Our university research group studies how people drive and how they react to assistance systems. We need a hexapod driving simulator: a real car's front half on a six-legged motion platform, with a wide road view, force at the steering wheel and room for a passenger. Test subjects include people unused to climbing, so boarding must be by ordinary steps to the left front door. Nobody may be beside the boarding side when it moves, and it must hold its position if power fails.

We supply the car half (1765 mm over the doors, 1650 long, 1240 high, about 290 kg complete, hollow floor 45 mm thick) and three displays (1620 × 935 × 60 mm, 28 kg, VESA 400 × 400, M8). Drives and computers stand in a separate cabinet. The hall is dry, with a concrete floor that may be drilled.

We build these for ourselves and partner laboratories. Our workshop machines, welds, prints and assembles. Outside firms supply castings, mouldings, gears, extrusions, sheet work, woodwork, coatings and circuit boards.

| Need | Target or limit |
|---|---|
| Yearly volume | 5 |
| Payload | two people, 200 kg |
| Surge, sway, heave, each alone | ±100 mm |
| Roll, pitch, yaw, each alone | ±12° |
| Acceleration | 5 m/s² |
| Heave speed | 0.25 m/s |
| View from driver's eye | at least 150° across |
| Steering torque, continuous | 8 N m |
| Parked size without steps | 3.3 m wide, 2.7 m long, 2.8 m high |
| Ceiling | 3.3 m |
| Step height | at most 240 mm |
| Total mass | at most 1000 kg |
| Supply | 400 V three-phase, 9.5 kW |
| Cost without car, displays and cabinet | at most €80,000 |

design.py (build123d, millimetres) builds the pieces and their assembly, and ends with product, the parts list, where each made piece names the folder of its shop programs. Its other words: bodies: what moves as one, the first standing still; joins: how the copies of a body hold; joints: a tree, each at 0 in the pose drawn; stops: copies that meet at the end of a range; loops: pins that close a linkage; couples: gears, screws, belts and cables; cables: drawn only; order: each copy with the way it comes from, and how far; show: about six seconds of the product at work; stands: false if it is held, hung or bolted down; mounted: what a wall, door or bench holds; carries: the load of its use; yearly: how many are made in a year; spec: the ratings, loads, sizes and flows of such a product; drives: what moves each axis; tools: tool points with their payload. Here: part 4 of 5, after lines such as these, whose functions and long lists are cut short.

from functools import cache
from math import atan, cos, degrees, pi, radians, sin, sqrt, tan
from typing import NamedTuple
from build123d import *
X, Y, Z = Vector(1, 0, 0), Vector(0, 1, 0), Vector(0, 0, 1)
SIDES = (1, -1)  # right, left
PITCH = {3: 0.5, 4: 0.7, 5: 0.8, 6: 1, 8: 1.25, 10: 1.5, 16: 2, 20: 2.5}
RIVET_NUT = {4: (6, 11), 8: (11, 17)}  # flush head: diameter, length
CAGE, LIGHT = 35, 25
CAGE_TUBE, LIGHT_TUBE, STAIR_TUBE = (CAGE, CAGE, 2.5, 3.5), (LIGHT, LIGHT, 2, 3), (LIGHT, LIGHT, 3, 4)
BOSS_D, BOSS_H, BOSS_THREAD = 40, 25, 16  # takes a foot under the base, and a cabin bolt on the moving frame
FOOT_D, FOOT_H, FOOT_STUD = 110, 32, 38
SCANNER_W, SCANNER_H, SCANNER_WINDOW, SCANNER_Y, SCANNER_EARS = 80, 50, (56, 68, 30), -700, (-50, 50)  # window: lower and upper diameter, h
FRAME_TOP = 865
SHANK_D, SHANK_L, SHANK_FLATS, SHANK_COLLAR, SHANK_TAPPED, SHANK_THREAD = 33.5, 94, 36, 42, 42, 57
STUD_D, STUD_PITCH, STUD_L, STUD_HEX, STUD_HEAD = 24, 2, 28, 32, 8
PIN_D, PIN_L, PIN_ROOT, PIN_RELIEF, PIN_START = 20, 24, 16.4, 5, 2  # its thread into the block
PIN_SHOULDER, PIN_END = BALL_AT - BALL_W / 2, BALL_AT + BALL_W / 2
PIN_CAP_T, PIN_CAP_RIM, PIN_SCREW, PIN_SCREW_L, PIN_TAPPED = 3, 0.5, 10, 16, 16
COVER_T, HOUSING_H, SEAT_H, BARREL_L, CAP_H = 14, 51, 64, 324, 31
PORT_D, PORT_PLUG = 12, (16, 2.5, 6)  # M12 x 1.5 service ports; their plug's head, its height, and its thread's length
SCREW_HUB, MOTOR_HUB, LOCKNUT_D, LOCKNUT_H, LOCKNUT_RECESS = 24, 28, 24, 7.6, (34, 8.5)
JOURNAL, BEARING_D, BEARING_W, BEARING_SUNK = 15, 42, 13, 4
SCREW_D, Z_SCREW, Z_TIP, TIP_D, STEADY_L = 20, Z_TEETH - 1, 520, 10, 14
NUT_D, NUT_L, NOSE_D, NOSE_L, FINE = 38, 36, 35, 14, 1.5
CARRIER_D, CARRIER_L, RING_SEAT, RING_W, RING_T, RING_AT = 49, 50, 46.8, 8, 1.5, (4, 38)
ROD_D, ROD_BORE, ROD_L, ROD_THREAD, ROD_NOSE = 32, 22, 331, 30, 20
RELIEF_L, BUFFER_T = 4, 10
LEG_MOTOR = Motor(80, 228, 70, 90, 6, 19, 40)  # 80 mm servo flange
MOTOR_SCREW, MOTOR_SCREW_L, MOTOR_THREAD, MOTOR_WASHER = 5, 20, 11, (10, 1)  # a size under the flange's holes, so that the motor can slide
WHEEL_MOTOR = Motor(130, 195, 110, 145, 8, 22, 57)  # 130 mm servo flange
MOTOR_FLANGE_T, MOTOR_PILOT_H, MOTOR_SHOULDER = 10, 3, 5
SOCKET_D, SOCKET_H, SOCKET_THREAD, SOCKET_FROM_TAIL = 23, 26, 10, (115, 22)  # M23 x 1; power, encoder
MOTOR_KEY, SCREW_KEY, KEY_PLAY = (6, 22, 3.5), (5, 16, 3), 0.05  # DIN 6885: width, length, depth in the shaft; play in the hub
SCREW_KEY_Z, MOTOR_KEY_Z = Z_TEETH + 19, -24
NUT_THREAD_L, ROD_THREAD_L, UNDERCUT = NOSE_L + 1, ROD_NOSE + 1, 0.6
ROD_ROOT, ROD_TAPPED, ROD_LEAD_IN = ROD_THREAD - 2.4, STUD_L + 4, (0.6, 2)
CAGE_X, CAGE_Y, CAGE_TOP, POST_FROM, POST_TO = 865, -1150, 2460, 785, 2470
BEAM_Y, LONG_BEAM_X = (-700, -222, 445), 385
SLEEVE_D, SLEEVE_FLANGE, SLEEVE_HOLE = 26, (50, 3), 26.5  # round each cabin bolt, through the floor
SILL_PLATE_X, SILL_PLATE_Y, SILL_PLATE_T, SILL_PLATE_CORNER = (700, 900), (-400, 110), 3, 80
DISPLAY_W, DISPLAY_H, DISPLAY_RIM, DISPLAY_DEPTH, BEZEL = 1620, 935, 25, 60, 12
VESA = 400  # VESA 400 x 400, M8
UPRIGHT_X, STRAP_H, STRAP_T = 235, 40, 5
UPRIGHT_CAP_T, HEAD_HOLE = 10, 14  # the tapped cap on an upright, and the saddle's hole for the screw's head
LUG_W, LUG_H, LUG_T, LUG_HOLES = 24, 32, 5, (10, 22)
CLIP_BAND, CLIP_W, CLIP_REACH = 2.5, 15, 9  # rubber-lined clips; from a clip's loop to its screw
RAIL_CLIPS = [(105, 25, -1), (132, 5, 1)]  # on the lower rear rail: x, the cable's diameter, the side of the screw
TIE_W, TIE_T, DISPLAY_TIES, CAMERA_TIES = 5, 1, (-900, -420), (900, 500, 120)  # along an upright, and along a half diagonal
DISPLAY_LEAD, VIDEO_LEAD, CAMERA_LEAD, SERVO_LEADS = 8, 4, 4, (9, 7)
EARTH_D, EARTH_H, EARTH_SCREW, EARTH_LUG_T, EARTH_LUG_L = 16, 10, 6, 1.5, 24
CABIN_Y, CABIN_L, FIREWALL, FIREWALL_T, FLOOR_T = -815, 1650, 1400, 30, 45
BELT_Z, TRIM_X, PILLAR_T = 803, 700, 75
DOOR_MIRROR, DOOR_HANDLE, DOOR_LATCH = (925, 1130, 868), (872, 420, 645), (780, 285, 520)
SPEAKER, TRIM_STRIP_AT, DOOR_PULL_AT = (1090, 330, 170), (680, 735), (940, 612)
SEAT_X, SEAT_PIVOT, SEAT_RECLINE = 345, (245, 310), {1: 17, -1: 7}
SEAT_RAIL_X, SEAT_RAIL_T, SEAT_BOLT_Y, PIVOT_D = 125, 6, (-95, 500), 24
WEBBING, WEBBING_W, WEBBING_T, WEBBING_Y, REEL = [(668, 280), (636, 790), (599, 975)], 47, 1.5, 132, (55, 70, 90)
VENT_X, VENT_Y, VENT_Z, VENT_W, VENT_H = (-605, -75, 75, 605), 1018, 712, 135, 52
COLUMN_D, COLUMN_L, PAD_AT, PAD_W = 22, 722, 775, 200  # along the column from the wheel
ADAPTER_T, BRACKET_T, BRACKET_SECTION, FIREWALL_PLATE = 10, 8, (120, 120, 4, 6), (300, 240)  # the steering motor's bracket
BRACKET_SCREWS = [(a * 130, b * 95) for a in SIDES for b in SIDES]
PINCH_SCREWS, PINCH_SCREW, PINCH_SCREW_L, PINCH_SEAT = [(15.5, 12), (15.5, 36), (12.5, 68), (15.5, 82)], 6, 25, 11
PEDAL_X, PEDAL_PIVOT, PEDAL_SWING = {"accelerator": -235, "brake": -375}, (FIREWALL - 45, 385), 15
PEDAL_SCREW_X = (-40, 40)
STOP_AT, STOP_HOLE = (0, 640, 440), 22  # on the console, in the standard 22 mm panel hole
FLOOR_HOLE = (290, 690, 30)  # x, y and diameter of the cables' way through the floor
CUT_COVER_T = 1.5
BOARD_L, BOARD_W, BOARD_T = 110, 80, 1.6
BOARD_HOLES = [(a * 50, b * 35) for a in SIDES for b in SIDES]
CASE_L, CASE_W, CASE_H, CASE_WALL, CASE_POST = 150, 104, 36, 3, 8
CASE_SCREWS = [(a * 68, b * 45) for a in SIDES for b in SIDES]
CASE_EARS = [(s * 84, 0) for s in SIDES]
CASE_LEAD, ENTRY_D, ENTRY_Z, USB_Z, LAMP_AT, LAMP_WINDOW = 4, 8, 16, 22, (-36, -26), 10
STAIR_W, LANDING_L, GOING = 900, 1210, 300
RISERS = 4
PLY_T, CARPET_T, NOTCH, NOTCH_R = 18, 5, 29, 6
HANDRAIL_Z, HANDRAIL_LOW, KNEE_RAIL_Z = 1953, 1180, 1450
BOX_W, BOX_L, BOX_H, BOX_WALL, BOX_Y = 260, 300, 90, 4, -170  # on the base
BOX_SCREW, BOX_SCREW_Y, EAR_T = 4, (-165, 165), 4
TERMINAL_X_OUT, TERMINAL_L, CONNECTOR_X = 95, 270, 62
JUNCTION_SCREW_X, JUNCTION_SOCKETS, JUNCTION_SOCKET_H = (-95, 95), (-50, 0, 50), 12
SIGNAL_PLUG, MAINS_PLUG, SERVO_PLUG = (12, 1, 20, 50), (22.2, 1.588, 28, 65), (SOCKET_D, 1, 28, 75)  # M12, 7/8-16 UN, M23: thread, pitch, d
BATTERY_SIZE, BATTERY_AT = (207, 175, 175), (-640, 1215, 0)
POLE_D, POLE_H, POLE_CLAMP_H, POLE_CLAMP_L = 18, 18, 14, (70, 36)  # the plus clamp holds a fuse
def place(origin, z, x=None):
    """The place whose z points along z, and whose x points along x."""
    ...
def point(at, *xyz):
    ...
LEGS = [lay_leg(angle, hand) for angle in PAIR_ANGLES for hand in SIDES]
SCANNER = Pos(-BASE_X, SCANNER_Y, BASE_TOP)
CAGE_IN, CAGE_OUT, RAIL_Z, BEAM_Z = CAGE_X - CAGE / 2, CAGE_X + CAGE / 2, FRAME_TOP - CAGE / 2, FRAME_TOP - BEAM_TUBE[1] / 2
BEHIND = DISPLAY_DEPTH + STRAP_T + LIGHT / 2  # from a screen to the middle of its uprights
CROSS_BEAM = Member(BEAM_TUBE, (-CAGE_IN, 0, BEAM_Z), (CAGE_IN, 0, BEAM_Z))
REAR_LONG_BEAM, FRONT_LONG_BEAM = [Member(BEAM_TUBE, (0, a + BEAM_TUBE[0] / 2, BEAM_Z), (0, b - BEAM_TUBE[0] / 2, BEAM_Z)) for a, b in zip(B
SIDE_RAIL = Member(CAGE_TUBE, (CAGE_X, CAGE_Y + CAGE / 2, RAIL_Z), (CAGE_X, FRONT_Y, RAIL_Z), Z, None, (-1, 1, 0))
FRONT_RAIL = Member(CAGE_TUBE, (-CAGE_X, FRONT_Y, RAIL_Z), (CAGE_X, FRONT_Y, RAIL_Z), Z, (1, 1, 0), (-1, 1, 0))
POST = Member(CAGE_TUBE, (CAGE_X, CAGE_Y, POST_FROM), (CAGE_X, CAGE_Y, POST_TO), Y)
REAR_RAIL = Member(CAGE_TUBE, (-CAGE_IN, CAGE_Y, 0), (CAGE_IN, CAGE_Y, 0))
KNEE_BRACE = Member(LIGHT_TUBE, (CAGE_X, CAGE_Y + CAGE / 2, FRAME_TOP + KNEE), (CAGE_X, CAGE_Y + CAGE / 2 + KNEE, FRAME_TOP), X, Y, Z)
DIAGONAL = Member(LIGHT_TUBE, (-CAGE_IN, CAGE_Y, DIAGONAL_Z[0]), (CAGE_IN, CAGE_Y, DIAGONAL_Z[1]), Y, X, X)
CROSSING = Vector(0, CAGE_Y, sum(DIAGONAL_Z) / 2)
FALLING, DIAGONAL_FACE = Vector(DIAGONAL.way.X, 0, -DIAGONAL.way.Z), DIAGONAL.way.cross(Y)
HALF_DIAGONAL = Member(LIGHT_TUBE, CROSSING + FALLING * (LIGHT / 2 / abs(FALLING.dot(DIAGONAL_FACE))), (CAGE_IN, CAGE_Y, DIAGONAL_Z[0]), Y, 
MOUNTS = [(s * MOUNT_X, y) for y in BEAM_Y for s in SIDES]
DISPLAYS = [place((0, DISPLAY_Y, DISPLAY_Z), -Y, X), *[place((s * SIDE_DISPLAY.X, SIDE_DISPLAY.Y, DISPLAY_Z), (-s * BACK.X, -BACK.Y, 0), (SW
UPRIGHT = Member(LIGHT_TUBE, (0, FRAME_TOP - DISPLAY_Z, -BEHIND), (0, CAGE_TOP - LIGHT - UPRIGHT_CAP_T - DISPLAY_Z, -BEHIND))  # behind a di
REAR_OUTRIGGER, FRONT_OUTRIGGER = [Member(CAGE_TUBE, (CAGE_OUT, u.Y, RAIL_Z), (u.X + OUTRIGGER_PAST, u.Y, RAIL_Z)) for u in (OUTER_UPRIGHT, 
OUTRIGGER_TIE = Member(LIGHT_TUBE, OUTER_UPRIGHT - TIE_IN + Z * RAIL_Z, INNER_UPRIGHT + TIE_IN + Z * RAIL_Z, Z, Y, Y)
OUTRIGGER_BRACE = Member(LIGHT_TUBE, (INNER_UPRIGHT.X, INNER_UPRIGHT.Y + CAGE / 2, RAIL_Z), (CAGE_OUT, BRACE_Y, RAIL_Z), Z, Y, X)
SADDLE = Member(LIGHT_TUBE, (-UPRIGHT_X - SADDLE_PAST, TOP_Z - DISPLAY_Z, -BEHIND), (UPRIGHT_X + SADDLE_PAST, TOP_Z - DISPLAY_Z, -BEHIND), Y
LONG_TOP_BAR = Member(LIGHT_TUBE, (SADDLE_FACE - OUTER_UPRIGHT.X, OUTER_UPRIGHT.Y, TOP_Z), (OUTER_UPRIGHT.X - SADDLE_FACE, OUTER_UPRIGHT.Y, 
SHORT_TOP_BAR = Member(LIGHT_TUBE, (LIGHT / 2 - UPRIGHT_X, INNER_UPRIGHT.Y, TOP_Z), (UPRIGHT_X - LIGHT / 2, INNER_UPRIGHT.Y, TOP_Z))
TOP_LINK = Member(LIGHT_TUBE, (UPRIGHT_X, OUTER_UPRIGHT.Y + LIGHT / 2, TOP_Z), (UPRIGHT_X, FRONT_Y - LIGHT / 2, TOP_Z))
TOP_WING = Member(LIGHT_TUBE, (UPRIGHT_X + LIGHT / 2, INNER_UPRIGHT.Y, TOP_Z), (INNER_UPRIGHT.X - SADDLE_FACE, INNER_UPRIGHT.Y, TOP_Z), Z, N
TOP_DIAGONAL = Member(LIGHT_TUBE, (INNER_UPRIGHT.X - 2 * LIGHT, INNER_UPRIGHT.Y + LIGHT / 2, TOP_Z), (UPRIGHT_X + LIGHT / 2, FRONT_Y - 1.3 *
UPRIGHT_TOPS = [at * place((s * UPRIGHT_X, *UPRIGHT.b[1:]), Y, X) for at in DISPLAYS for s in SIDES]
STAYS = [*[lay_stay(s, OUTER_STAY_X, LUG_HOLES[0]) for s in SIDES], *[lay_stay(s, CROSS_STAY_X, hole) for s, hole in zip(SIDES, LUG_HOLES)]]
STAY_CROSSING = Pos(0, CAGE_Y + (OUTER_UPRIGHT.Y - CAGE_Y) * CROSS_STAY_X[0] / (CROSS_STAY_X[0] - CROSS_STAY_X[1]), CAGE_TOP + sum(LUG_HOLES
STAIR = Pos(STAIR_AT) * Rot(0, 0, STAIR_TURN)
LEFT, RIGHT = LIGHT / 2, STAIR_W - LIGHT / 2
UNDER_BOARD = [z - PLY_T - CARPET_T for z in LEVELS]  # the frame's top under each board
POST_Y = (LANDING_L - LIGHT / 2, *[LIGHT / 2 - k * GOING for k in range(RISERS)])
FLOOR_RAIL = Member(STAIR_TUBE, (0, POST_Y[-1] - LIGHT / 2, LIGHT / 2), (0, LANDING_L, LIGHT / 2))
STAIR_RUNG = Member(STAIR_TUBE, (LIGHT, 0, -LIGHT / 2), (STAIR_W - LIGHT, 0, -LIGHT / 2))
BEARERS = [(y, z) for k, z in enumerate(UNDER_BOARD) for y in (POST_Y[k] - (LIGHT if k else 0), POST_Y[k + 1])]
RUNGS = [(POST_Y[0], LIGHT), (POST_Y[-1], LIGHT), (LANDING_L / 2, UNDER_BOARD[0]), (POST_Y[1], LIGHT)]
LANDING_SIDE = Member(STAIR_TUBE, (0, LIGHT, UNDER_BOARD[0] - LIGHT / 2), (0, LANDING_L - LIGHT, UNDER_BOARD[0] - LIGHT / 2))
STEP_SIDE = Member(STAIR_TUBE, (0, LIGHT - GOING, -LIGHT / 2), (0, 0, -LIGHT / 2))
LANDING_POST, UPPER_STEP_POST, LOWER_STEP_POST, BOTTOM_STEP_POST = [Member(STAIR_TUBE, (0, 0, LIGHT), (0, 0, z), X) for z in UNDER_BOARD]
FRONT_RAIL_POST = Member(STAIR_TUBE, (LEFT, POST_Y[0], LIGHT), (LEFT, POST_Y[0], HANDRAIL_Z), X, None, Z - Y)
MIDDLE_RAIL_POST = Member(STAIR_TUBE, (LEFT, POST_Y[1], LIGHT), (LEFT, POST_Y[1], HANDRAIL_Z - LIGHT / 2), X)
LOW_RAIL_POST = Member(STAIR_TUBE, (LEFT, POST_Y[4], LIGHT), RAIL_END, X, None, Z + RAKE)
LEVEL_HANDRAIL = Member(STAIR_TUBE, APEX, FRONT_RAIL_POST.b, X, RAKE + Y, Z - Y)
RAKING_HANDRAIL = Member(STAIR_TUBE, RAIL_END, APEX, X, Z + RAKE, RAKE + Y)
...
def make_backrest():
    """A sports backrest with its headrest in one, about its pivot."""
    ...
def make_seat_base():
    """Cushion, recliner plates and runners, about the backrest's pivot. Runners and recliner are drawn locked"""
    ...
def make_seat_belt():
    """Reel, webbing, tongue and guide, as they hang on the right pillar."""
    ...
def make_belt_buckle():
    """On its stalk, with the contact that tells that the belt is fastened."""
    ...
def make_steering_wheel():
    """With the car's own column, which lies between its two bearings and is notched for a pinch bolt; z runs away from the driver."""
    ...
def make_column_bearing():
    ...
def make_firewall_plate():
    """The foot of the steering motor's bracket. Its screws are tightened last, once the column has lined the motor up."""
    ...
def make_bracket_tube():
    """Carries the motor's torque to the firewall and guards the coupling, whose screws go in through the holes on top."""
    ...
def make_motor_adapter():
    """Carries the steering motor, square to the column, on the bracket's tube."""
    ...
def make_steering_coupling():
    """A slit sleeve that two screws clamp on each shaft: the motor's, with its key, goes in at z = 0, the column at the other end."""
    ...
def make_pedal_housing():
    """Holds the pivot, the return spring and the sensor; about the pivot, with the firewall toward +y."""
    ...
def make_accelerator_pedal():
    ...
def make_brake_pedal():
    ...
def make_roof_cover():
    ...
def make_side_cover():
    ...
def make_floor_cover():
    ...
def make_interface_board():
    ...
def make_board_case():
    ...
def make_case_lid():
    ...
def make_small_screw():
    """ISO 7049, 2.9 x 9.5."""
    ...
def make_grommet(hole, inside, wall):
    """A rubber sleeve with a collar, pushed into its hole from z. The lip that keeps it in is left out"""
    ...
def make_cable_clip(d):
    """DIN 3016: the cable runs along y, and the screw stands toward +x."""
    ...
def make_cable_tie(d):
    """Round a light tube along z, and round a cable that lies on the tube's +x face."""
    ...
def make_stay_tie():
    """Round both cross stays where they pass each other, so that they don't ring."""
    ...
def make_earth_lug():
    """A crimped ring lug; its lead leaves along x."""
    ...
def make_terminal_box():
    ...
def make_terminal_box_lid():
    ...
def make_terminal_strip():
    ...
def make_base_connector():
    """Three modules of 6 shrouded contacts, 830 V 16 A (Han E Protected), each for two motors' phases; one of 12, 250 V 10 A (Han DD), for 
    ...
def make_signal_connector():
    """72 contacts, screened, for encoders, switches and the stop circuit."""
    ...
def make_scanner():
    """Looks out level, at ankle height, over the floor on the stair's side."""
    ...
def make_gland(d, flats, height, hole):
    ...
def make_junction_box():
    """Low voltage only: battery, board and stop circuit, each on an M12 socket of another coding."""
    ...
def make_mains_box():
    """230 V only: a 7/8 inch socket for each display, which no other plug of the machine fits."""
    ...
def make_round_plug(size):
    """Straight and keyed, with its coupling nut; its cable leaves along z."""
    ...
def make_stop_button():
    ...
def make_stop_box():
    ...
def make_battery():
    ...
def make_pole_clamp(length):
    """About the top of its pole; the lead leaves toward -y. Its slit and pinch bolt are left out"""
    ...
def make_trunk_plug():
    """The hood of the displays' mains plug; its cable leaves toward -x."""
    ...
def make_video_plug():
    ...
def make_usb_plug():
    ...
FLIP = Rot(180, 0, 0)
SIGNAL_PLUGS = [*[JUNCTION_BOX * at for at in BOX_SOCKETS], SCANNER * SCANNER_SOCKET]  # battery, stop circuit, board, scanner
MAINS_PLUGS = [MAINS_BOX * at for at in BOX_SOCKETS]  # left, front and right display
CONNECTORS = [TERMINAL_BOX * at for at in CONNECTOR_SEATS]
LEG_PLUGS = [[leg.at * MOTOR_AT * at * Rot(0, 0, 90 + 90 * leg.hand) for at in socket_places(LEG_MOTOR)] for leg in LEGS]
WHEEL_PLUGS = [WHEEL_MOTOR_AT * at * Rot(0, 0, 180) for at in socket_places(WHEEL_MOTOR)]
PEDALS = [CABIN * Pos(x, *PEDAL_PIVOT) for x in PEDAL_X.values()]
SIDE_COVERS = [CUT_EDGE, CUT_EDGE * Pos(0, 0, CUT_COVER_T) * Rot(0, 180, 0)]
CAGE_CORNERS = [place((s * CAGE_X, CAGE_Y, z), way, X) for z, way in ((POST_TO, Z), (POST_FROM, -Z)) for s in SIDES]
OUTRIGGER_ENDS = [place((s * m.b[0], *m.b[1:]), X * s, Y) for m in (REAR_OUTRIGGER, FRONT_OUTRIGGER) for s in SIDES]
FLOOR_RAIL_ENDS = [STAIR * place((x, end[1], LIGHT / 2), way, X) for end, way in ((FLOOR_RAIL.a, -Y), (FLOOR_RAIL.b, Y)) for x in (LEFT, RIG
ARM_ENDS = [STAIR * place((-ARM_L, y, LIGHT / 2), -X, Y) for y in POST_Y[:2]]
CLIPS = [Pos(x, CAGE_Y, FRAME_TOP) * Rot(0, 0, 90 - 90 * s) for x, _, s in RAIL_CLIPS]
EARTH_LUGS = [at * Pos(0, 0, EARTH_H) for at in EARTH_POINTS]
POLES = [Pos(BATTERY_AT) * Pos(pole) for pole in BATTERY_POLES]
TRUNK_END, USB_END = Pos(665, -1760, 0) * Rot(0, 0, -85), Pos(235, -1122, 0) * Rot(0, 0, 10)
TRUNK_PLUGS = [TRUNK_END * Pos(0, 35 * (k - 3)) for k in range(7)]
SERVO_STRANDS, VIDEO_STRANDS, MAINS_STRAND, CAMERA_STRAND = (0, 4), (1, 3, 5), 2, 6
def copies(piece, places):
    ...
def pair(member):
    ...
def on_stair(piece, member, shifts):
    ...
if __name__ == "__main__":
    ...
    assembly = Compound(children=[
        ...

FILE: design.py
        *copies(make_motor_plug(), [*[at for plugs in LEG_PLUGS for at in plugs], *WHEEL_PLUGS]),  # Motor plug

        CROSS_BEAM.at(y=BEAM_Y[0]) * make_rear_cross_beam(),  # Rear cross beam-1
        *copies(make_cross_beam(), [CROSS_BEAM.at(y=y) for y in BEAM_Y[1:]]),  # Cross beam
        *copies(make_rear_long_beam(), [REAR_LONG_BEAM.at(x=s * LONG_BEAM_X) for s in SIDES]),  # Rear long beam
        *copies(make_front_long_beam(), [FRONT_LONG_BEAM.at(x=k * LONG_BEAM_X) for k in (1, -1, 0)]),  # Front long beam
        *copies(make_side_rail(), pair(SIDE_RAIL)),  # Side rail
        FRONT_RAIL.at() * make_front_rail(),  # Front rail-1
        *copies(make_sill_plate(), [Pos(s * SILL_PLATE_X[0], sum(SILL_PLATE_Y) / 2, FRAME_TOP) * Rot(0, 0, 90 - 90 * s) for s in SIDES]),  # Sill plate
        *copies(make_cage_post(), pair(POST)),  # Cage post
        REAR_RAIL.at(z=RAIL_Z) * make_lower_rear_rail(),  # Lower rear rail-1
        REAR_RAIL.at(z=CAGE_TOP - CAGE / 2) * make_upper_rear_rail(),  # Upper rear rail-1
        *copies(make_knee_brace(), pair(KNEE_BRACE)),  # Knee brace
        DIAGONAL.at() * make_diagonal(),  # Diagonal-1
        *copies(make_half_diagonal(), [Pos(CROSSING) * Rot(0, turn, 0) * Pos(-CROSSING) * HALF_DIAGONAL.at() for turn in (0, 180)]),  # Half diagonal
        *copies(make_rear_outrigger(), pair(REAR_OUTRIGGER)),  # Rear outrigger
        *copies(make_front_outrigger(), pair(FRONT_OUTRIGGER)),  # Front outrigger
        *copies(make_outrigger_tie(), pair(OUTRIGGER_TIE)),  # Outrigger tie
        *copies(make_outrigger_brace(), pair(OUTRIGGER_BRACE)),  # Outrigger brace
        *copies(make_upright(), [at * UPRIGHT.at(x=s * UPRIGHT_X) for at in DISPLAYS for s in SIDES]),  # Upright
        *copies(make_display_strap(), [at * Pos(0, s * VESA / 2, -DISPLAY_DEPTH - STRAP_T) for at in DISPLAYS for s in SIDES]),  # Display strap
        *copies(make_upright_cap(), UPRIGHT_TOPS),  # Upright cap
        *copies(make_top_saddle(), [at * SADDLE.at() for at in DISPLAYS]),  # Top saddle
        *copies(make_cap_screw(8, 12), [at * Pos(0, 0, UPRIGHT_CAP_T + LIGHT_TUBE[2]) for at in UPRIGHT_TOPS]),  # Saddle screw
        SHORT_TOP_BAR.at() * make_short_top_bar(),  # Short top bar-1
        LONG_TOP_BAR.at() * make_long_top_bar(),  # Long top bar-1
        *copies(make_top_link(), pair(TOP_LINK)),  # Top link
        *copies(make_top_wing(), pair(TOP_WING)),  # Top wing
        *copies(make_top_diagonal(), pair(TOP_DIAGONAL)),  # Top diagonal
        *copies(make_stay_lug(), [at * Pos(0, -hole, z - LUG_T / 2) for at, span, hole in STAYS for z in (0, span)]),  # Stay lug
        *copies(make_outer_stay(), [at for at, _, _ in STAYS[:2]]),  # Outer stay
        *copies(make_cross_stay(), [at for at, _, _ in STAYS[2:]]),  # Cross stay
        *copies(make_stay_nut(), [at * end * Pos(0, 0, LUG_T / 2) for at, span, _ in STAYS for end in (FLIP, Pos(0, 0, span))]),  # Stay nut
        STAY_CROSSING * make_stay_tie(),  # Stay tie-1
        *copies(make_tube_plug(CAGE_TUBE), CAGE_CORNERS + OUTRIGGER_ENDS),  # Large tube plug
        *copies(make_tube_plug(LIGHT_TUBE), [at * place((s * SADDLE.b[0], *SADDLE.b[1:]), X * s, Y) for at in DISPLAYS for s in SIDES]),  # Small tube plug
        *copies(make_display(), DISPLAYS),  # Display
        *copies(make_screen(), DISPLAYS),  # Screen
        *copies(make_cap_screw(8, 16), [at * Pos(x, y, -DISPLAY_DEPTH - STRAP_T) * FLIP for at in DISPLAYS for x, y in VESA_HOLES]),  # Display screw
        CAMERA * make_camera(),  # Camera-1
        JUNCTION_BOX * make_junction_box(),  # Junction box-1
        MAINS_BOX * make_mains_box(),  # Mains box-1
        *copies(make_round_plug(SIGNAL_PLUG), SIGNAL_PLUGS),  # Signal plug
        *copies(make_round_plug(MAINS_PLUG), MAINS_PLUGS),  # Mains plug
        CLIPS[0] * make_cable_clip(RAIL_CLIPS[0][1]),  # Trunk clip-1
        CLIPS[1] * make_cable_clip(RAIL_CLIPS[1][1]),  # USB clip-1
        *copies(make_rivet_nut(4), [Pos(x, CAGE_Y, FRAME_TOP) for x in CLIP_SCREW_X]),  # Rivet nut
        *copies(make_cap_screw(4, 12), [Pos(x, CAGE_Y, FRAME_TOP + CLIP_BAND) for x in CLIP_SCREW_X]),  # Clip screw
        *copies(make_cable_tie(DISPLAY_LEAD), [at * place((s * UPRIGHT_X, y, -BEHIND), Y, X * -s) for at, s in DISPLAY_LEADS for y in DISPLAY_TIES]),  # Long cable tie
        *copies(make_cable_tie(CAMERA_LEAD), [place(CROSSING + FALLING * along, FALLING, Y) for along in CAMERA_TIES]),  # Short cable tie
        *copies(make_earth_boss(), EARTH_POINTS),  # Earth boss
        *copies(make_earth_lug(), EARTH_LUGS),  # Earth lug
        *copies(make_cap_screw(EARTH_SCREW, 10), [at * Pos(0, 0, EARTH_LUG_T) for at in EARTH_LUGS]),  # Earth screw

        CABIN * make_cabin_shell(),  # Cabin shell-1
        *copies(make_floor_sleeve(), [Pos(x, y, CABIN.position.Z) for x, y in MOUNTS]),  # Floor sleeve
        *copies(make_washer(30, 17, 3), [Pos(x, y, CABIN.position.Z + FLOOR_T + SLEEVE_FLANGE[1]) for x, y in MOUNTS]),  # Cabin washer
        *copies(make_cap_screw(BOSS_THREAD, 70), [Pos(x, y, CABIN.position.Z + FLOOR_T + SLEEVE_FLANGE[1] + 3) for x, y in MOUNTS]),  # Cabin screw
        CABIN * make_windscreen(),  # Windscreen-1
        CABIN * make_right_quarter_glass(),  # Right quarter glass-1
        CABIN * make_left_quarter_glass(),  # Left quarter glass-1
        DOORS[1] * make_right_door(),  # Right door-1
        DOORS[-1] * make_left_door(),  # Left door-1
        DOORS[1] * make_right_window(),  # Right window-1
        DOORS[-1] * make_left_window(),  # Left window-1
        *copies(make_mirror_glass(), [DOORS[s] * place((s * DOOR_MIRROR[0], *DOOR_MIRROR[1:]), -Y, X) for s in SIDES]),  # Mirror glass
        *copies(make_door_trim(), [DOORS[s] * place((s * TRIM_X, *TRIM_STRIP_AT), X * -s, Y) for s in SIDES]),  # Door trim
        *copies(make_door_pull(), [DOORS[s] * place((s * TRIM_X, *DOOR_PULL_AT), X * -s, Y) for s in SIDES]),  # Door pull
        CABIN * make_dashboard(),  # Dashboard-1
        *copies(make_dash_vent(), [CABIN * place((x, VENT_Y, VENT_Z), -Y, X) for x in VENT_X]),  # Dash vent
        CABIN * make_console(),  # Console-1
        CABIN * CONSOLE_VENT * make_console_vent(),  # Console vent-1
        CABIN * COLUMN * make_steering_wheel(),  # Steering wheel-1
        *copies(make_column_bearing(), [CABIN * at for at in COLUMN_BEARINGS]),  # Column bearing
        *copies(make_rivet_nut(8), [CABIN * BRACKET_SEAT * Pos(x, y) for x, y in BRACKET_SCREWS]),  # Firewall nut
        CABIN * BRACKET_SEAT * make_firewall_plate(),  # Firewall plate-1
        CABIN * BRACKET_TUBE.at() * make_bracket_tube(),  # Bracket tube-1
        CABIN * COLUMN * Pos(0, 0, PAD_AT) * make_motor_adapter(),  # Motor adapter-1
        WHEEL_MOTOR_AT * make_steering_motor(),  # Steering motor-1
        WHEEL_MOTOR_AT * make_steering_rotor(),  # Steering rotor-1
        COUPLING_AT * make_steering_coupling(),  # Steering coupling-1
        WHEEL_MOTOR_AT * key_seat(WHEEL_MOTOR.shaft, MOTOR_KEY, MOTOR_KEY_Z) * make_key(MOTOR_KEY),  # Steering key-1
        *copies(make_cap_screw(PINCH_SCREW, PINCH_SCREW_L), [COUPLING_AT * at for at in PINCH_SEATS]),  # Coupling screw
        *copies(make_cap_screw(8, 20), [*[WHEEL_MOTOR_AT * Pos(x, y, MOTOR_FLANGE_T) for x, y in motor_holes(WHEEL_MOTOR)], *[CABIN * BRACKET_SEAT * Pos(x, y, BRACKET_T) for x, y in BRACKET_SCREWS]]),  # Steering screw
        *copies(make_pedal_housing(), PEDALS),  # Pedal housing
        PEDALS[0] * make_accelerator_pedal(),  # Accelerator pedal-1
        PEDALS[1] * make_brake_pedal(),  # Brake pedal-1
        *copies(make_cap_screw(6, 20), [at * place((x, FIREWALL - PEDAL_PIVOT[0] - 8, 0), -Y) for at in PEDALS for x in PEDAL_SCREW_X]),  # Pedal screw
        *copies(make_seat_base(), SEATS.values()),  # Seat base
        *copies(make_backrest(), [SEATS[s] * Rot(SEAT_RECLINE[s], 0, 0) for s in SIDES]),  # Backrest
        *copies(make_seat_belt(), [CABIN * Pos(0, WEBBING_Y) * Rot(0, 0, 90 - 90 * s) for s in SIDES]),  # Seat belt
        *copies(make_belt_buckle(), BUCKLES),  # Belt buckle
        *copies(make_cap_screw(8, 20), [at * Pos(x, y, FLOOR_T + SEAT_RAIL_T - SEAT_PIVOT[1]) for at in SEATS.values() for x, y in SEAT_BOLTS]),  # Seat screw
        CUT_EDGE * make_roof_cover(),  # Roof cover-1
        *copies(make_side_cover(), SIDE_COVERS),  # Side cover
        CUT_EDGE * make_floor_cover(),  # Floor cover-1
        *copies(make_button_screw(12), [CUT_EDGE * Pos(x, z, CUT_COVER_T) for x, z in CUT_SCREWS]),  # Cut cover screw
        CASE * make_board_case(),  # Board case-1
        CASE * Pos(0, 0, CASE_WALL + CASE_POST) * make_interface_board(),  # Interface board-1
        *copies(make_small_screw(), [CASE * Pos(x, y, CASE_WALL + CASE_POST + BOARD_T) for x, y in BOARD_HOLES]),  # Board screw
        CASE * Pos(0, 0, CASE_H) * make_case_lid(),  # Case lid-1
        *copies(make_small_screw(), [CASE * Pos(x, y, CASE_H + CASE_WALL) for x, y in CASE_SCREWS]),  # Lid screw
        *copies(make_cap_screw(4, 12), [CASE * Pos(x, y, CASE_WALL) for x, y in CASE_EARS]),  # Case screw
        *copies(make_grommet(ENTRY_D, CASE_LEAD, CASE_WALL), [CASE * at for at in CASE_ENTRIES]),  # Case grommet
        CABIN * Pos(*FLOOR_HOLE[:2], FLOOR_T) * make_grommet(FLOOR_HOLE[2], FLOOR_HOLE[2] - 6, FLOOR_T),  # Floor grommet-1

        *copies(make_stop_button(), [CABIN * Pos(STOP_AT), STAIR_STOP * STAIR_BUTTON]),  # Stop button

        TERMINAL_BOX * make_terminal_box(),  # Terminal box-1
        TERMINAL_BOX * Pos(0, 0, BOX_H) * make_terminal_box_lid(),  # Terminal box lid-1
        *copies(make_terminal_strip(), [TERMINAL_BOX * Pos(s * (TERMINAL_X_OUT - 15), 0, BOX_WALL) for s in SIDES]),  # Terminal strip
        CONNECTORS[0] * make_base_connector(),  # Base connector-1
        CONNECTORS[1] * make_signal_connector(),  # Signal connector-1
        SCANNER * make_scanner(),  # Scanner-1
        *copies(make_cap_screw(BOX_SCREW, 10), [SCANNER * Pos(0, y, EAR_T) for y in SCANNER_EARS]),  # Scanner screw
        *copies(make_gland(16, 19, 25, 10), [TERMINAL_BOX * at for row in GLANDS for at in row[:2]]),  # Large gland
        *copies(make_gland(12, 15, 22, 6.5), [TERMINAL_BOX * at for at in SMALL_GLANDS]),  # Small gland
        *copies(make_cap_screw(BOX_SCREW, 10), [*[TERMINAL_BOX * Pos(0, y, EAR_T) for y in BOX_SCREW_Y], *[at * Pos(x, 0, EAR_T) for at in (JUNCTION_BOX, MAINS_BOX) for x in JUNCTION_SCREW_X]]),  # Box screw
        Pos(BATTERY_AT) * make_battery(),  # Battery-1
        POLES[0] * make_pole_clamp(POLE_CLAMP_L[0]),  # Plus clamp-1
        POLES[1] * make_pole_clamp(POLE_CLAMP_L[1]),  # Minus clamp-1
        TRUNK_PLUGS[MAINS_STRAND] * make_trunk_plug(),  # Trunk plug-1
        *copies(make_round_plug(SERVO_PLUG), [TRUNK_PLUGS[k] * place((SERVO_PLUG[3], 0, SERVO_PLUG[2] / 2), -X) for k in SERVO_STRANDS]),  # Servo plug
        *copies(make_video_plug(), [TRUNK_PLUGS[k] for k in VIDEO_STRANDS]),  # Video plug
        *copies(make_usb_plug(), [USB_END, TRUNK_PLUGS[CAMERA_STRAND]]),  # USB plug

        *on_stair(make_floor_rail(), FLOOR_RAIL, [(LEFT,), (RIGHT,)]),  # Floor rail
        *copies(make_tube_plug(STAIR_TUBE), FLOOR_RAIL_ENDS + ARM_ENDS),  # Stair tube plug
        *on_stair(make_stair_rung(), STAIR_RUNG, [(0, y, z) for y, z in RUNGS]),  # Stair rung
        *on_stair(make_tread_bearer(), STAIR_RUNG, [(0, y, z) for y, z in BEARERS]),  # Tread bearer
        *on_stair(make_landing_side(), LANDING_SIDE, [(LEFT,), (RIGHT,), (LEFT, 0, KNEE_RAIL_Z - LANDING_SIDE.a[2])]),  # Landing side
        *on_stair(make_step_side(), STEP_SIDE, [(x, -k * GOING, z) for k, z in enumerate(UNDER_BOARD[1:]) for x in (LEFT, RIGHT)]),  # Step side
        *on_stair(make_landing_post(), LANDING_POST, [(RIGHT, y) for y in POST_Y[:2]]),  # Landing post
        *on_stair(make_upper_step_post(), UPPER_STEP_POST, [(x, POST_Y[2]) for x in (LEFT, RIGHT)]),  # Upper step post
        *on_stair(make_lower_step_post(), LOWER_STEP_POST, [(x, POST_Y[3]) for x in (LEFT, RIGHT)]),  # Lower step post
        *on_stair(make_bottom_step_post(), BOTTOM_STEP_POST, [(RIGHT, POST_Y[4])]),  # Bottom step post-1
        STAIR * FRONT_RAIL_POST.at() * make_front_rail_post(),  # Front rail post-1
        STAIR * MIDDLE_RAIL_POST.at() * make_middle_rail_post(),  # Middle rail post-1
        STAIR * LOW_RAIL_POST.at() * make_low_rail_post(),  # Low rail post-1
        STAIR * LEVEL_HANDRAIL.at() * make_level_handrail(),  # Level handrail-1
        STAIR * RAKING_HANDRAIL.at() * make_raking_handrail(),  # Raking handrail-1
        *copies(make_front_handrail(), [STAIR * FRONT_HANDRAIL.at(), STAIR * FRONT_HANDRAIL.at(z=KNEE_RAIL_Z - HANDRAIL_Z) * FLIP]),  # Front handrail
        STAIR * GUARD_END.at() * make_guard_end(),  # Guard end-1
        *on_stair(make_stair_arm(), STAIR_ARM, [(0, y) for y in POST_Y[:2]]),  # Stair arm
        TOE_BOARDS[0] * make_side_toe_board(),  # Side toe board-1
        TOE_BOARDS[1] * make_front_toe_board(),  # Front toe board-1
        BOARDS[0] * make_landing_board(),  # Landing board-1
        *copies(make_upper_tread(), BOARDS[1:3]),  # Upper tread
        BOARDS[3] * make_lower_tread(),  # Lower tread-1
        BOARDS[0] * Pos(0, 0, PLY_T) * make_landing_carpet(),  # Landing carpet-1
        *copies(make_upper_carpet(), [at * Pos(0, 0, PLY_T) for at in BOARDS[1:3]]),  # Upper carpet
        BOARDS[3] * Pos(0, 0, PLY_T) * make_lower_carpet(),  # Lower carpet-1
        *copies(make_tapping_screw(16), [at * Pos(x, y, -STAIR_TUBE[2]) * FLIP for at, holes in zip(BOARDS, [LANDING_SCREWS] + [STEP_SCREWS] * (RISERS - 1)) for x, y in holes]),  # Tread screw
        STAIR_STOP * make_stop_box(),  # Stop box-1
        *copies(make_tapping_screw(16), [BOARDS[0] * Pos(x, y, -3) * FLIP for x, y in STOP_BOX_SCREWS]),  # Stop box screw
    ])


# ================================================================== product

STEEL, ALLOY = "structural steel S355", "aluminium 6061-T6"
FRAME_PAINT, CAR_PAINT, TRIM, BLACK_POWDER = "#38393c paint", "#2c2d30 paint", "#1f2022 plastic", "#18181b paint"


def made(material, finish, *names, **more):
    return {name: {"folder": name.lower().replace(" ", "_").replace("-", "_"), "material": material, "finish": finish, **more} for name in names}


def bought(name, material=None, finish=None, grams=None, threads=None, **more):
    return {"bought": name, **{k: v for k, v in dict(material=material, finish=finish, grams=grams, threads=threads).items() if v}, **more}


def thread(male, d, pitch, at, depth):
    """A thread that runs down from a place."""
    return {"male": male, "d": d, "pitch": pitch, "from": at.position, "to": point(at, 0, 0, -depth)}


def tapped(d, places, depth, pitch=None):
    return [thread(False, d, pitch or PITCH[d], at, depth) for at in places]


def socket_threads(plug, places):
    return [thread(True, *plug[:2], at * Pos(0, 0, JUNCTION_SOCKET_H), JUNCTION_SOCKET_H) for at in places]


CAR, SEAT = "donor car cabin, cut behind the centre pillars", "donor car sports seat"
ROD_END, UPPER_ROD_END = [f"rod end ISO 12240-4 K 25, PTFE liner, M24x2 {kind}" for kind in ("female", "male")]
BALL_SCREW = "ball screw 20x5 with round nut, ends machined"
LEG_SERVO = "servomotor 1.2 kW 4 Nm 3000 rpm, 80 mm flange, 24 V brake 9 Nm, absolute encoder"
WHEEL_SERVO = "servomotor 1.0 kW 10 Nm 1000 rpm, 130 mm flange, absolute encoder"
BEARING, PEDAL, DISPLAY = "angular contact ball bearing 7302 B-2RS, sealed, 15x42x13", "pedal unit with return spring and 5 V sensor", "LCD display 72 inch, 230 V 220 W"
TERMINALS = ("terminal box 300x260x96 with terminals 1000 V 24 A and two sockets of size 16 B: a modular one with three Han E Protected modules "
             "(6 poles, 830 V 16 A, 8 kV impulse) and one Han DD module (12 poles, 10 A), and one of 72 poles for signals")
SHELL_THREADS = [*tapped(8, [Pos(s * SEAT_X + x, SEAT_PIVOT[0] + y, FLOOR_T) for s in SIDES for x, y in SEAT_BOLTS], 20),
                 *tapped(6, [place((x + s, FIREWALL, PEDAL_PIVOT[1]), -Y) for x in PEDAL_X.values() for s in PEDAL_SCREW_X], 16),
                 *tapped(5, [place((x, 0, z), -Y) for x, z in CUT_SCREWS], 14),
                 *tapped(4, [CASE_SEAT * Pos(x, y) for x, y in CASE_EARS], 14)]
SOCKET_THREADS = {motor: [thread(True, SOCKET_D, 1, at * Pos(0, 0, SOCKET_H - 8), SOCKET_THREAD) for at in socket_places(motor)] for motor in (LEG_MOTOR, WHEEL_MOTOR)}

PIECES = {
    **made(STEEL, FRAME_PAINT, "Base side", "Base end", "Base cross member", "Rear cross member", "Rear stub", "Stringer", "Middle stringer", "Front stub", "Anchor post", "Base deck", "Boss", "Earth boss", "Joint plate",
           "Rear cross beam", "Cross beam", "Rear long beam", "Front long beam", "Side rail", "Front rail", "Sill plate", "Cage post", "Lower rear rail", "Upper rear rail", "Knee brace", "Diagonal", "Half diagonal",
           "Rear outrigger", "Front outrigger", "Outrigger tie", "Outrigger brace", "Upright", "Upright cap", "Display strap", "Top saddle", "Short top bar", "Long top bar", "Top link", "Top wing", "Top diagonal", "Stay lug",
           "Floor rail", "Stair rung", "Tread bearer", "Landing side", "Step side", "Landing post", "Upper step post", "Lower step post", "Bottom step post",
           "Front rail post", "Middle rail post", "Low rail post", "Level handrail", "Raking handrail", "Front handrail", "Guard end", "Stair arm", "Side toe board", "Front toe board",
           "Firewall plate", "Bracket tube", "Motor adapter"),
    **made(STEEL, "zinc steel", "Floor sleeve"),
    **made("steel C45", "blackened steel", "Lower block", "Upper block", "Pin cap", "Steering coupling"),
    **made("steel DC01", "#343538 paint", "Roof cover", "Side cover", "Floor cover"),
    **made("stainless steel 304", "stainless steel", "Outer stay", "Cross stay", "Pulley flange"),
    **made(ALLOY, BLACK_POWDER, "Belt cover", "Belt housing", "Bearing housing", "Front cap"),
    **made("aluminium 6063-T6", "aluminium", "Barrel"),
    **made("aluminium 7075-T6", "aluminium", "Screw pulley", "Motor pulley"),
    **made("aluminium 7075-T6", "aluminium", "Nut carrier", threads=[thread(False, NOSE_D, FINE, FLIP, NUT_THREAD_L), thread(False, ROD_THREAD, FINE, Pos(0, 0, CARRIER_L), ROD_THREAD_L)]),
    **made("hardened shaft steel", "chrome", "Push rod", threads=[thread(True, ROD_THREAD, FINE, Pos(0, 0, -RELIEF_L), ROD_NOSE - RELIEF_L), thread(False, STUD_D, STUD_PITCH, Pos(0, 0, ROD_L), ROD_TAPPED)]),
    **made("steel C45", "zinc steel", "Foot stud", threads=[thread(True, STUD_D, STUD_PITCH, Pos(0, 0, COVER_T + STUD_L), STUD_L + 1)]),
    **made("alloy steel 42CrMo4", "blackened steel", "Joint pin",  # from bar that is sold quenched and tempered
           threads=[thread(True, PIN_D, PITCH[PIN_D], Pos(0, 0, -PIN_RELIEF), PIN_L - PIN_RELIEF), *tapped(PIN_SCREW, [Pos(0, 0, PIN_END)], PIN_TAPPED)]),
    **made("phosphor bronze", "bronze", "Rod bush"),
    **made("acetal (POM)", "white plastic", "Steady bush", "Slider"),
    **made("rubber NBR", "#8a3a2a rubber", "Lower buffer", "Upper buffer"),
    **made("rubber NBR", "black rubber", "Anti-roll ring"),
    **made("plywood", "beech", "Landing board", "Upper tread", "Lower tread"),
    **made("felt", "#56585e felt", "Landing carpet", "Upper carpet", "Lower carpet"),
    **made("PETG", "black plastic", "Board case", "Case lid"),
    **made("FR4", "green plastic", "Interface board"),

    "Foot": bought("levelling foot 110, M16", "steel", "black rubber", 600, [thread(True, BOSS_THREAD, PITCH[16], Pos(0, 0, FOOT_H + FOOT_STUD), FOOT_STUD)]),
    "Floor anchor": bought("bonded floor anchor, 160 deep in concrete, with its M16 socket screw", "steel", "blackened steel"),
    "Rod end": bought(ROD_END, "steel", "chrome", 560, tapped(STUD_D, [Pos(0, 0, SHANK_L)], SHANK_TAPPED, STUD_PITCH)),
    "Rod end ball": bought(ROD_END, "steel", "chrome", 170),
    "Upper rod end": bought(UPPER_ROD_END, "steel", "chrome", 430, [thread(True, STUD_D, STUD_PITCH, Pos(0, 0, SHANK_L), SHANK_THREAD)]),
    "Upper rod end ball": bought(UPPER_ROD_END, "steel", "chrome", 170),
    "Grease nipple": bought("flush grease nipple DIN 3405, drive-in shank 6", "steel", "zinc steel", 1),
    "Port plug": bought("screw plug M12x1.5 with hexagon socket", "PA6", "black plastic", 1, [thread(True, PORT_D, FINE, Pos(), PORT_PLUG[2])]),
    "Ball screw": bought(BALL_SCREW, "steel", "steel", 880, [thread(True, JOURNAL, 1, Pos(0, 0, Z_SCREW + 11), 11)]),
    "Ball nut": bought(BALL_SCREW, "steel", "steel", 300, [thread(True, NOSE_D, FINE, Pos(0, 0, NUT_L + NOSE_L), NOSE_L)]),
    "Bearing outer ring": bought(BEARING, "steel", "steel", 55),
    "Bearing inner ring": bought(BEARING, "steel", "steel", 26),
    "Locknut": bought("self-locking slotted locknut GUK M15x1", "steel", "steel", 15, tapped(JOURNAL, [Pos(0, 0, LOCKNUT_H)], LOCKNUT_H, 1)),
    "Shim": bought("shim ring DIN 988 30x42x0.5", "steel", "steel"),
    "Screw key": bought("parallel key DIN 6885 A 5x5x16", "steel", "steel"),
    "Motor key": bought("parallel key DIN 6885 A 6x6x22", "steel", "steel"),
    "Steering key": bought("parallel key DIN 6885 A 6x6x22", "steel", "steel"),
    "Guide ring": bought("PTFE-bronze guide strip 8x1.5", "PTFE", "#c9b27c plastic", 5, flexible=True),
    "Wiper": bought("rod wiper 32x42x7, metal-cased", "rubber NBR", "black rubber", 8),
    "Belt": bought("timing belt HTD 350-5M-15, high-torque", "rubber CR", "black rubber", 22),
    "Leg motor": bought(LEG_SERVO, "aluminium", "#202124 paint", 3600, SOCKET_THREADS[LEG_MOTOR]),
    "Leg motor rotor": bought(LEG_SERVO, "steel", "steel", 900, tapped(6, [place((0, 0, -LEG_MOTOR.shaft_l), -Z)], 16)),
    "Steering motor": bought(WHEEL_SERVO, "aluminium", "#202124 paint", 7700, SOCKET_THREADS[WHEEL_MOTOR]),
    "Steering rotor": bought(WHEEL_SERVO, "steel", "steel", 950),
    "Motor screw": bought("socket cap screw M5x20 with captive washer", "steel", "blackened steel", threads=[thread(True, MOTOR_SCREW, PITCH[MOTOR_SCREW], Pos(), MOTOR_SCREW_L - MOTOR_WASHER[1])]),
    "Motor plug": bought("angled round plug with M23x1 coupling nut, keyed, 20 A", "PA6", "#2b2b2e plastic", 70, tapped(SOCKET_D, [FLIP], SOCKET_H - 8, 1)),
    "Limit switch": bought("magnetic limit switch 24 V, with its clamp for a T-slot", "PA6", "black plastic", 5),
    "Large tube plug": bought("ribbed plug for tube 35x35", "HDPE", TRIM),
    "Small tube plug": bought("ribbed plug for tube 25x25", "HDPE", TRIM),
    "Stair tube plug": bought("ribbed plug for tube 25x25x3", "HDPE", TRIM),
    "Rivet nut": bought("blind rivet nut M4, flush head", "steel", "zinc steel", 1, tapped(4, [Pos()], RIVET_NUT[4][1])),
    "Firewall nut": bought("blind rivet nut M8, flush head", "steel", "zinc steel", 6, tapped(8, [Pos()], RIVET_NUT[8][1])),
    "Trunk clip": bought("rubber-lined cable clip DIN 3016, 25 mm", "steel", "black rubber", 14),
    "USB clip": bought("rubber-lined cable clip DIN 3016, 5 mm", "steel", "black rubber", 6),
    "Long cable tie": bought("cable tie 200x5", "PA6", "black plastic", flexible=True),
    "Short cable tie": bought("cable tie 160x5", "PA6", "black plastic", flexible=True),
    "Stay tie": bought("cable tie 100x5", "PA6", "black plastic", flexible=True),
    "Case grommet": bought("cable grommet for an 8 mm hole", "rubber", "black rubber"),
    "Floor grommet": bought("cable grommet for a 30 mm hole", "rubber", "black rubber"),
    "Earth lug": bought("ring cable lug M6, 10 mm2", "copper", "zinc steel"),
    "Display": bought(DISPLAY, "ABS", "#141416 plastic", 19000, tapped(8, [place((x, y, -DISPLAY_DEPTH), -Z) for x, y in VESA_HOLES], 16)),
    "Screen": bought(DISPLAY, "glass", "#86ccf8 plastic", 9000),
    "Camera": bought("USB camera 5 V on a spring clip", "ABS", "black plastic", 220),
    "Junction box": bought("die-cast junction box 24 V with three M12 sockets, coded T, A and L", "aluminium", "#2b2b2e paint", 700, socket_threads(SIGNAL_PLUG, BOX_SOCKETS)),
    "Mains box": bought("die-cast distribution box 230 V 10 A, fused and earthed, with three 7/8 inch sockets", "aluminium", "#2b2b2e paint", 800, socket_threads(MAINS_PLUG, BOX_SOCKETS)),
    "Signal plug": bought("M12 plug, coded to suit its socket", "PA6", "#2b2b2e plastic", 25, [thread(False, *SIGNAL_PLUG[:2], FLIP, JUNCTION_SOCKET_H)]),
    "Mains plug": bought("7/8 inch plug, two poles and earth, 10 A", "PA6", "#2b2b2e plastic", 55, [thread(False, *MAINS_PLUG[:2], FLIP, JUNCTION_SOCKET_H)]),
    "Scanner": bought("safety laser scanner 24 V 4 W, 270 degrees, two outputs", "aluminium", "#232327 paint", 600, socket_threads(SIGNAL_PLUG, [SCANNER_SOCKET])),
    "Terminal box": bought(TERMINALS, "aluminium", "#232327 paint", 2200, [*tapped(16, [at for row in GLANDS for at in row[:2]], BOX_WALL, FINE), *tapped(12, SMALL_GLANDS, BOX_WALL, FINE)]),
    "Terminal box lid": bought(TERMINALS, "aluminium", "#232327 paint", 700),
    "Terminal strip": bought(TERMINALS, "PA6", "grey plastic", 400),
    "Base connector": bought(TERMINALS, "aluminium", "grey paint", 200),
    "Signal connector": bought(TERMINALS, "aluminium", "grey paint", 200),
    "Stop button": bought("emergency stop button 22 mm, two break contacts, 24 V", "PA6", "red plastic", 60, [thread(True, STOP_HOLE, 1, Pos(), 12)]),
    "Stop box": bought("box for a stop button, with its cable gland", "PC", "yellow plastic", 130, tapped(STOP_HOLE, [STAIR_BUTTON], 3, 1)),
    "Battery": bought("lead-acid car battery 12 V 50 Ah", "PP", "#2a2a2c plastic", 12500),
    "Plus clamp": bought("battery pole clamp with a 10 A fuse", "brass", "#d8481e plastic", 90),
    "Minus clamp": bought("battery pole clamp", "brass", "black plastic", 60),
    "Trunk plug": bought("heavy-duty plug of size 3 A, two poles and earth, 10 A", "aluminium", "#2b2b2e paint", 90),
    "Servo plug": bought("straight round plug M23, keyed, screened", "zinc", "#2b2b2e plastic", 110),
    "Video plug": bought("HDMI plug of an optical lead", "PVC", "black plastic", 12),
    "USB plug": bought("USB plug, type A", "PVC", "white plastic", 8),

    "Cabin shell": bought(CAR, "steel", CAR_PAINT, 135000, SHELL_THREADS),
    "Windscreen": bought(CAR, "glass", "clear", 11000),
    **{f"{side} quarter glass": bought(CAR, "glass", "clear", 400) for side in ("Right", "Left")},
    **{f"{side} door": bought(CAR, "steel", CAR_PAINT, 26000) for side in ("Right", "Left")},
    **{f"{side} window": bought(CAR, "glass", "clear", 2200) for side in ("Right", "Left")},
    "Mirror glass": bought(CAR, "glass", "chrome", 100),
    "Door trim": bought(CAR, "ABS", "chrome", 50),
    "Door pull": bought(CAR, "ABS", "#8b8d90 plastic", 60),
    "Dashboard": bought(CAR, "PP", TRIM, 28000),
    "Dash vent": bought(CAR, "ABS", "#77797d plastic", 90),
    "Console": bought(CAR, "PP", "#303134 plastic", 7000, tapped(STOP_HOLE, [Pos(STOP_AT)], 6, 1)),
    "Console vent": bought(CAR, "ABS", "#9a9ca0 plastic", 120),
    "Steering wheel": bought(CAR, "steel", TRIM, 4500),
    "Column bearing": bought(CAR, "steel", "steel", 60),
    "Seat belt": bought(CAR, "PA6", "black plastic", 1100),
    "Seat base": bought(SEAT, "steel", "#303134 plastic", 13000),
    "Backrest": bought(SEAT, "steel", "#3a3b3e plastic", 9000),
    "Belt buckle": bought(SEAT, "steel", "black plastic", 200),
    "Pedal housing": bought(PEDAL, "PA6-GF30", "black plastic", 250),
    "Accelerator pedal": bought(PEDAL, "PA6-GF30", "#55575a plastic", 150),
    "Brake pedal": bought(PEDAL, "PA6-GF30", "#55575a plastic", 170),

    **{name: bought(size, finish="blackened steel") for name, size in {
        "Block screw": "ISO4762 M10x65", "Joint screw": "ISO4762 M10x16", "Cover screw": "ISO4762 M6x20", "Tie screw": "ISO4762 M8x90", "Front cap screw": "ISO4762 M8x40",
        "Saddle screw": "ISO4762 M8x12", "Pulley screw": "ISO4762 M6x16", "Display screw": "ISO4762 M8x16", "Cabin screw": "ISO4762 M16x70", "Steering screw": "ISO4762 M8x20",
        "Pedal screw": "ISO4762 M6x20", "Seat screw": "ISO4762 M8x20", "Box screw": "ISO4762 M4x10", "Coupling screw": "ISO4762 M6x25", "Carrier screw": "ISO4026 M5x5",
        "Cut cover screw": "ISO7380 M5x12", "Case screw": "ISO4762 M4x12", "Scanner screw": "ISO4762 M4x10"}.items()},
    **{name: bought(size) for name, size in {
        "Foot nut": "ISO4035 M16", "Jam nut": "ISO4035 M24x2", "Stay nut": "ISO7040 M5", "Cabin washer": "ISO7089 M16", "E-clip": "DIN6799 8", "Magnet": "MAGNET 8x4", "Large gland": "GLAND M16", "Small gland": "GLAND M12",
        "Earth screw": "ISO4762 M6x10", "Clip screw": "ISO4762 M4x12", "Tread screw": "TAPPING 4.2x16", "Stop box screw": "TAPPING 4.2x16", "Lid screw": "TAPPING 2.9x9.5", "Board screw": "TAPPING 2.9x9.5"}.items()},
}


def n(name, *numbers):
    """Names of copies."""
    return [f"{name}-{k}" for k in numbers or (1,)]


def upto(name, last, first=1):
    return n(name, *range(first, last + 1))


def of(name, i, count=1):
    """The copies that belong to leg i."""
    return upto(name, i * count, (i - 1) * count + 1)


def joined(how, these, those):
    return [[a, b, how] for a in these for b in those]


def put(names, way=None, travel=150, **more):
    return {"put": names, **({"from": way, "travel": travel} if way else {}), **more}


def group(name, *steps):
    return {"group": name, "steps": list(steps)}


NUMBERED = list(enumerate(LEGS, 1))

# ------------------------------------------------------------------ what moves as one

BODIES = {"base": n("Base side")}
BODIES["platform"] = [
    *upto("Boss", 10, 5), *upto("Joint plate", 6, 4), *upto("Upper block", 3), *upto("Block screw", 36, 19), *upto("Joint pin", 12, 7), *upto("Pin cap", 12, 7), *upto("Joint screw", 12, 7),
    *n("Motor plug", 13, 14), *upto("Box screw", 6, 3), *n("Case screw", 1, 2), *n("Stop button", 1), *n("Earth boss", 1), *n("Earth lug", 1), *n("Earth screw", 1),
    *[copy for name, count in {
        "Rear cross beam": 1, "Cross beam": 2, "Rear long beam": 2, "Front long beam": 3, "Side rail": 2, "Front rail": 1, "Cage post": 2, "Lower rear rail": 1, "Upper rear rail": 1, "Knee brace": 2, "Diagonal": 1,
        "Half diagonal": 2, "Rear outrigger": 2, "Front outrigger": 2, "Outrigger tie": 2, "Outrigger brace": 2, "Upright": 6, "Display strap": 6, "Upright cap": 6, "Top saddle": 3,
        "Saddle screw": 6, "Short top bar": 1, "Long top bar": 1, "Top link": 2, "Top wing": 2, "Top diagonal": 2, "Stay lug": 8, "Outer stay": 2, "Cross stay": 2, "Stay nut": 8,
        "Large tube plug": 8, "Small tube plug": 6, "Display": 3, "Screen": 3, "Display screw": 12, "Camera": 1, "Junction box": 1, "Cabin shell": 1, "Cabin washer": 6, "Cabin screw": 6,
        "Windscreen": 1, "Right quarter glass": 1, "Left quarter glass": 1, "Dashboard": 1, "Dash vent": 4, "Console": 1, "Console vent": 1, "Motor adapter": 1, "Steering motor": 1,
        "Steering screw": 8, "Pedal housing": 2, "Pedal screw": 4, "Seat base": 2, "Backrest": 2, "Seat screw": 8, "Roof cover": 1, "Side cover": 2, "Floor cover": 1,
        "Cut cover screw": len(CUT_SCREWS), "Board case": 1, "Interface board": 1, "Board screw": 4, "Case lid": 1, "Lid screw": 4, "Case grommet": 5, "Floor grommet": 1,
        "Upper rod end ball": 6, "Sill plate": 2, "Stay tie": 1, "Mains box": 1, "Signal plug": 3, "Mains plug": 3, "Floor sleeve": 6,
        "Column bearing": 2, "Firewall nut": 4, "Firewall plate": 1, "Bracket tube": 1, "Seat belt": 2, "Belt buckle": 2,
        "Trunk clip": 1, "USB clip": 1, "Rivet nut": 2, "Clip screw": 2, "Long cable tie": 6, "Short cable tie": 3}.items() for copy in upto(name, count)]]
for k, side in enumerate(("Right", "Left"), 1):
    BODIES[f"{side.lower()} door"] = [*n(f"{side} door"), *n(f"{side} window"), *n("Mirror glass", k), *n("Door trim", k), *n("Door pull", k)]
BODIES["steering wheel"] = [*n("Steering wheel"), *n("Steering rotor"), *n("Steering coupling"), *n("Steering key"), *upto("Coupling screw", 4)]
BODIES["accelerator"], BODIES["brake"] = n("Accelerator pedal"), n("Brake pedal")
BODIES["stair"] = [*n("Stop button", 2), *[copy for name, count in {
    "Floor rail": 2, "Stair tube plug": 6, "Stair rung": 4, "Tread bearer": 8, "Landing side": 3, "Step side": 6, "Landing post": 2, "Upper step post": 2, "Lower step post": 2, "Bottom step post": 1,
    "Front rail post": 1, "Middle rail post": 1, "Low rail post": 1, "Level handrail": 1, "Raking handrail": 1, "Front handrail": 2, "Guard end": 1, "Stair arm": 2, "Side toe board": 1, "Front toe board": 1, "Landing board": 1, "Upper tread": 2, "Lower tread": 1,
    "Landing carpet": 1, "Upper carpet": 2, "Lower carpet": 1, "Tread screw": 16, "Stop box": 1, "Stop box screw": 2}.items() for copy in upto(name, count)]]
LEG_BODIES = {
    "cylinder": {"Rod end": 1, "Foot stud": 1, "Belt cover": 1, "Cover screw": 6, "Belt housing": 1, "Bearing housing": 1, "Tie screw": 4, "Barrel": 1, "Front cap": 1, "Front cap screw": 4, "Rod bush": 1,
                 "Wiper": 1, "Lower buffer": 1, "Upper buffer": 1, "Bearing outer ring": 2, "Shim": 1, "Leg motor": 1, "Motor screw": 4, "Belt": 1, "Limit switch": 2, "Motor plug": 2, "Port plug": 2},
    "ram": {"Ball nut": 1, "Nut carrier": 1, "Carrier screw": 1, "Guide ring": 2, "Slider": 1, "Magnet": 2, "Grease nipple": 1, "Push rod": 1, "Jam nut": 1, "Upper rod end": 1},
    "screw": {"Ball screw": 1, "Bearing inner ring": 2, "Screw key": 1, "Screw pulley": 1, "Locknut": 1, "Steady bush": 1, "E-clip": 1},
    "rotor": {"Leg motor rotor": 1, "Motor key": 1, "Motor pulley": 1, "Pulley flange": 1, "Pulley screw": 1}}
for i, leg in NUMBERED:
    for body, counts in LEG_BODIES.items():
        BODIES[f"{body} {i}"] = [copy for name, count in counts.items() for copy in of(name, i, count)]

# ------------------------------------------------------------------ joins

# Welds are MIG seams. The threads of legs, joint blocks, frames and boxes get medium threadlocker, unless their nut locks them.
SEAMS = [
    # base
    (n("Base side", 1, 2), [*n("Base end", 1, 2), *n("Rear cross member"), *n("Base cross member")]),
    (upto("Rear stub", 3), [*n("Base end", 1), *n("Rear cross member")]),
    ([*n("Stringer", 1, 2), *n("Middle stringer")], [*n("Rear cross member"), *n("Base cross member"), *n("Base deck")]),
    (n("Front stub", 1, 2), [*n("Base end", 2), *n("Base cross member")]),
    *[(n("Boss", k), [*n("Base side", 2 - k % 2), *n("Base end", (k + 1) // 2)]) for k in range(1, 5)],
    (n("Joint plate", 1), [*n("Rear cross member"), *n("Middle stringer")]),
    *[(n("Joint plate", k + 1), [*n("Base cross member"), *n("Front stub", k)]) for k in (1, 2)],
    (n("Anchor post", 1), n("Rear cross member")), *[(n("Anchor post", k + 1), n("Front stub", k)) for k in (1, 2)],
    (n("Earth boss", 2), n("Base side", 1)), (n("Earth boss", 3), n("Base deck")),
    # moving frame and cage
    (n("Earth boss", 1), n("Side rail", 1)),
    (n("Side rail", 1, 2), [*n("Rear cross beam"), *n("Cross beam", 1, 2), *n("Front rail")]),
    (n("Rear long beam", 1, 2), [*n("Rear cross beam"), *n("Cross beam", 1)]),
    (upto("Front long beam", 3), n("Cross beam", 1, 2)),
    (n("Joint plate", 4), [*n("Cross beam", 1), *n("Rear long beam", 1), *n("Front long beam", 1)]),
    (n("Joint plate", 5), [*n("Cross beam", 2), *n("Front long beam", 3)]),
    (n("Joint plate", 6), [*n("Cross beam", 1), *n("Rear long beam", 2), *n("Front long beam", 2)]),
    (n("Boss", 5, 6), n("Rear cross beam")), (n("Boss", 7, 8), n("Cross beam", 1)), (n("Boss", 9, 10), n("Cross beam", 2)),
    (n("Cage post", 1, 2), [*n("Lower rear rail"), *n("Upper rear rail"), *n("Diagonal")]),
    *[seam for k in (1, 2) for seam in (
        (n("Cage post", k), [*n("Side rail", k), *n("Knee brace", k), *n("Half diagonal", k)]),
        (n("Half diagonal", k), n("Diagonal")),
        (n("Side rail", k), [*n("Knee brace", k), *n("Rear outrigger", k), *n("Front outrigger", k), *n("Outrigger brace", k)]),
        (n("Rear outrigger", k), [*n("Outrigger tie", k), *n("Upright", 3 * k)]),
        (n("Front outrigger", k), [*n("Outrigger tie", k), *n("Outrigger brace", k), *n("Upright", 3 + k)]))],
    (n("Front rail"), n("Upright", 1, 2)),
    *[(n("Sill plate", k), [*n("Side rail", k), *n("Cross beam", 1)]) for k in (1, 2)],
    *[(of("Upright", k, 2), of("Display strap", k, 2)) for k in (1, 2, 3)],
    *[(n("Upright cap", k), n("Upright", k)) for k in range(1, 7)],
    (n("Stay lug", 1, 3, 5, 7), n("Upper rear rail")),
    # top frame
    (n("Long top bar"), [*n("Top saddle", 2, 3), *n("Top link", 1, 2), *n("Stay lug", 2, 4, 6, 8)]),
    (n("Top link", 1, 2), [*n("Top saddle", 1), *n("Short top bar")]),
    *[seam for k in (1, 2) for seam in ((n("Top wing", k), [*n("Top saddle", k + 1), *n("Top link", k), *n("Top diagonal", k)]), (n("Top diagonal", k), n("Top link", k)))],
    # steering motor's bracket
    (n("Bracket tube"), [*n("Firewall plate"), *n("Motor adapter")]),
    # stair
    (n("Floor rail", 1), [*n("Stair rung", 1, 2, 4), *n("Front rail post"), *n("Middle rail post"), *n("Upper step post", 1), *n("Lower step post", 1), *n("Low rail post"), *n("Stair arm", 1, 2)]),
    (n("Floor rail", 2), [*n("Stair rung", 1, 2, 4), *n("Landing post", 1, 2), *n("Upper step post", 2), *n("Lower step post", 2)]),
    (n("Landing side", 1), [*n("Front rail post"), *n("Middle rail post"), *n("Stair rung", 3)]),
    (n("Landing side", 2), [*n("Landing post", 1, 2), *n("Stair rung", 3)]),
    (n("Tread bearer", 1), [*n("Front rail post"), *n("Landing post", 1)]),
    (n("Tread bearer", 2), [*n("Middle rail post"), *n("Landing post", 2)]),
    (n("Tread bearer", 3), n("Step side", 1, 2)), (n("Tread bearer", 4), n("Upper step post", 1, 2)),
    (n("Tread bearer", 5), n("Step side", 3, 4)), (n("Tread bearer", 6), n("Lower step post", 1, 2)),
    (n("Upper step post", 1), n("Step side", 1, 3)), (n("Upper step post", 2), n("Step side", 2, 4)),
    (n("Step side", 1), n("Middle rail post")), (n("Step side", 2), n("Landing post", 2)), (n("Step side", 3), n("Lower step post", 1)), (n("Step side", 4), n("Lower step post", 2)),
    (n("Tread bearer", 7), n("Step side", 5, 6)), (n("Step side", 5), [*n("Lower step post", 1), *n("Low rail post")]), (n("Step side", 6), n("Lower step post", 2)),
    (n("Bottom step post"), [*n("Floor rail", 2), *n("Step side", 6), *n("Tread bearer", 8)]), (n("Low rail post"), n("Tread bearer", 8)),
    (n("Level handrail"), [*n("Front rail post"), *n("Middle rail post"), *n("Raking handrail")]),
    (n("Raking handrail"), n("Low rail post")),
    (n("Landing side", 3), [*n("Front rail post"), *n("Middle rail post")]),
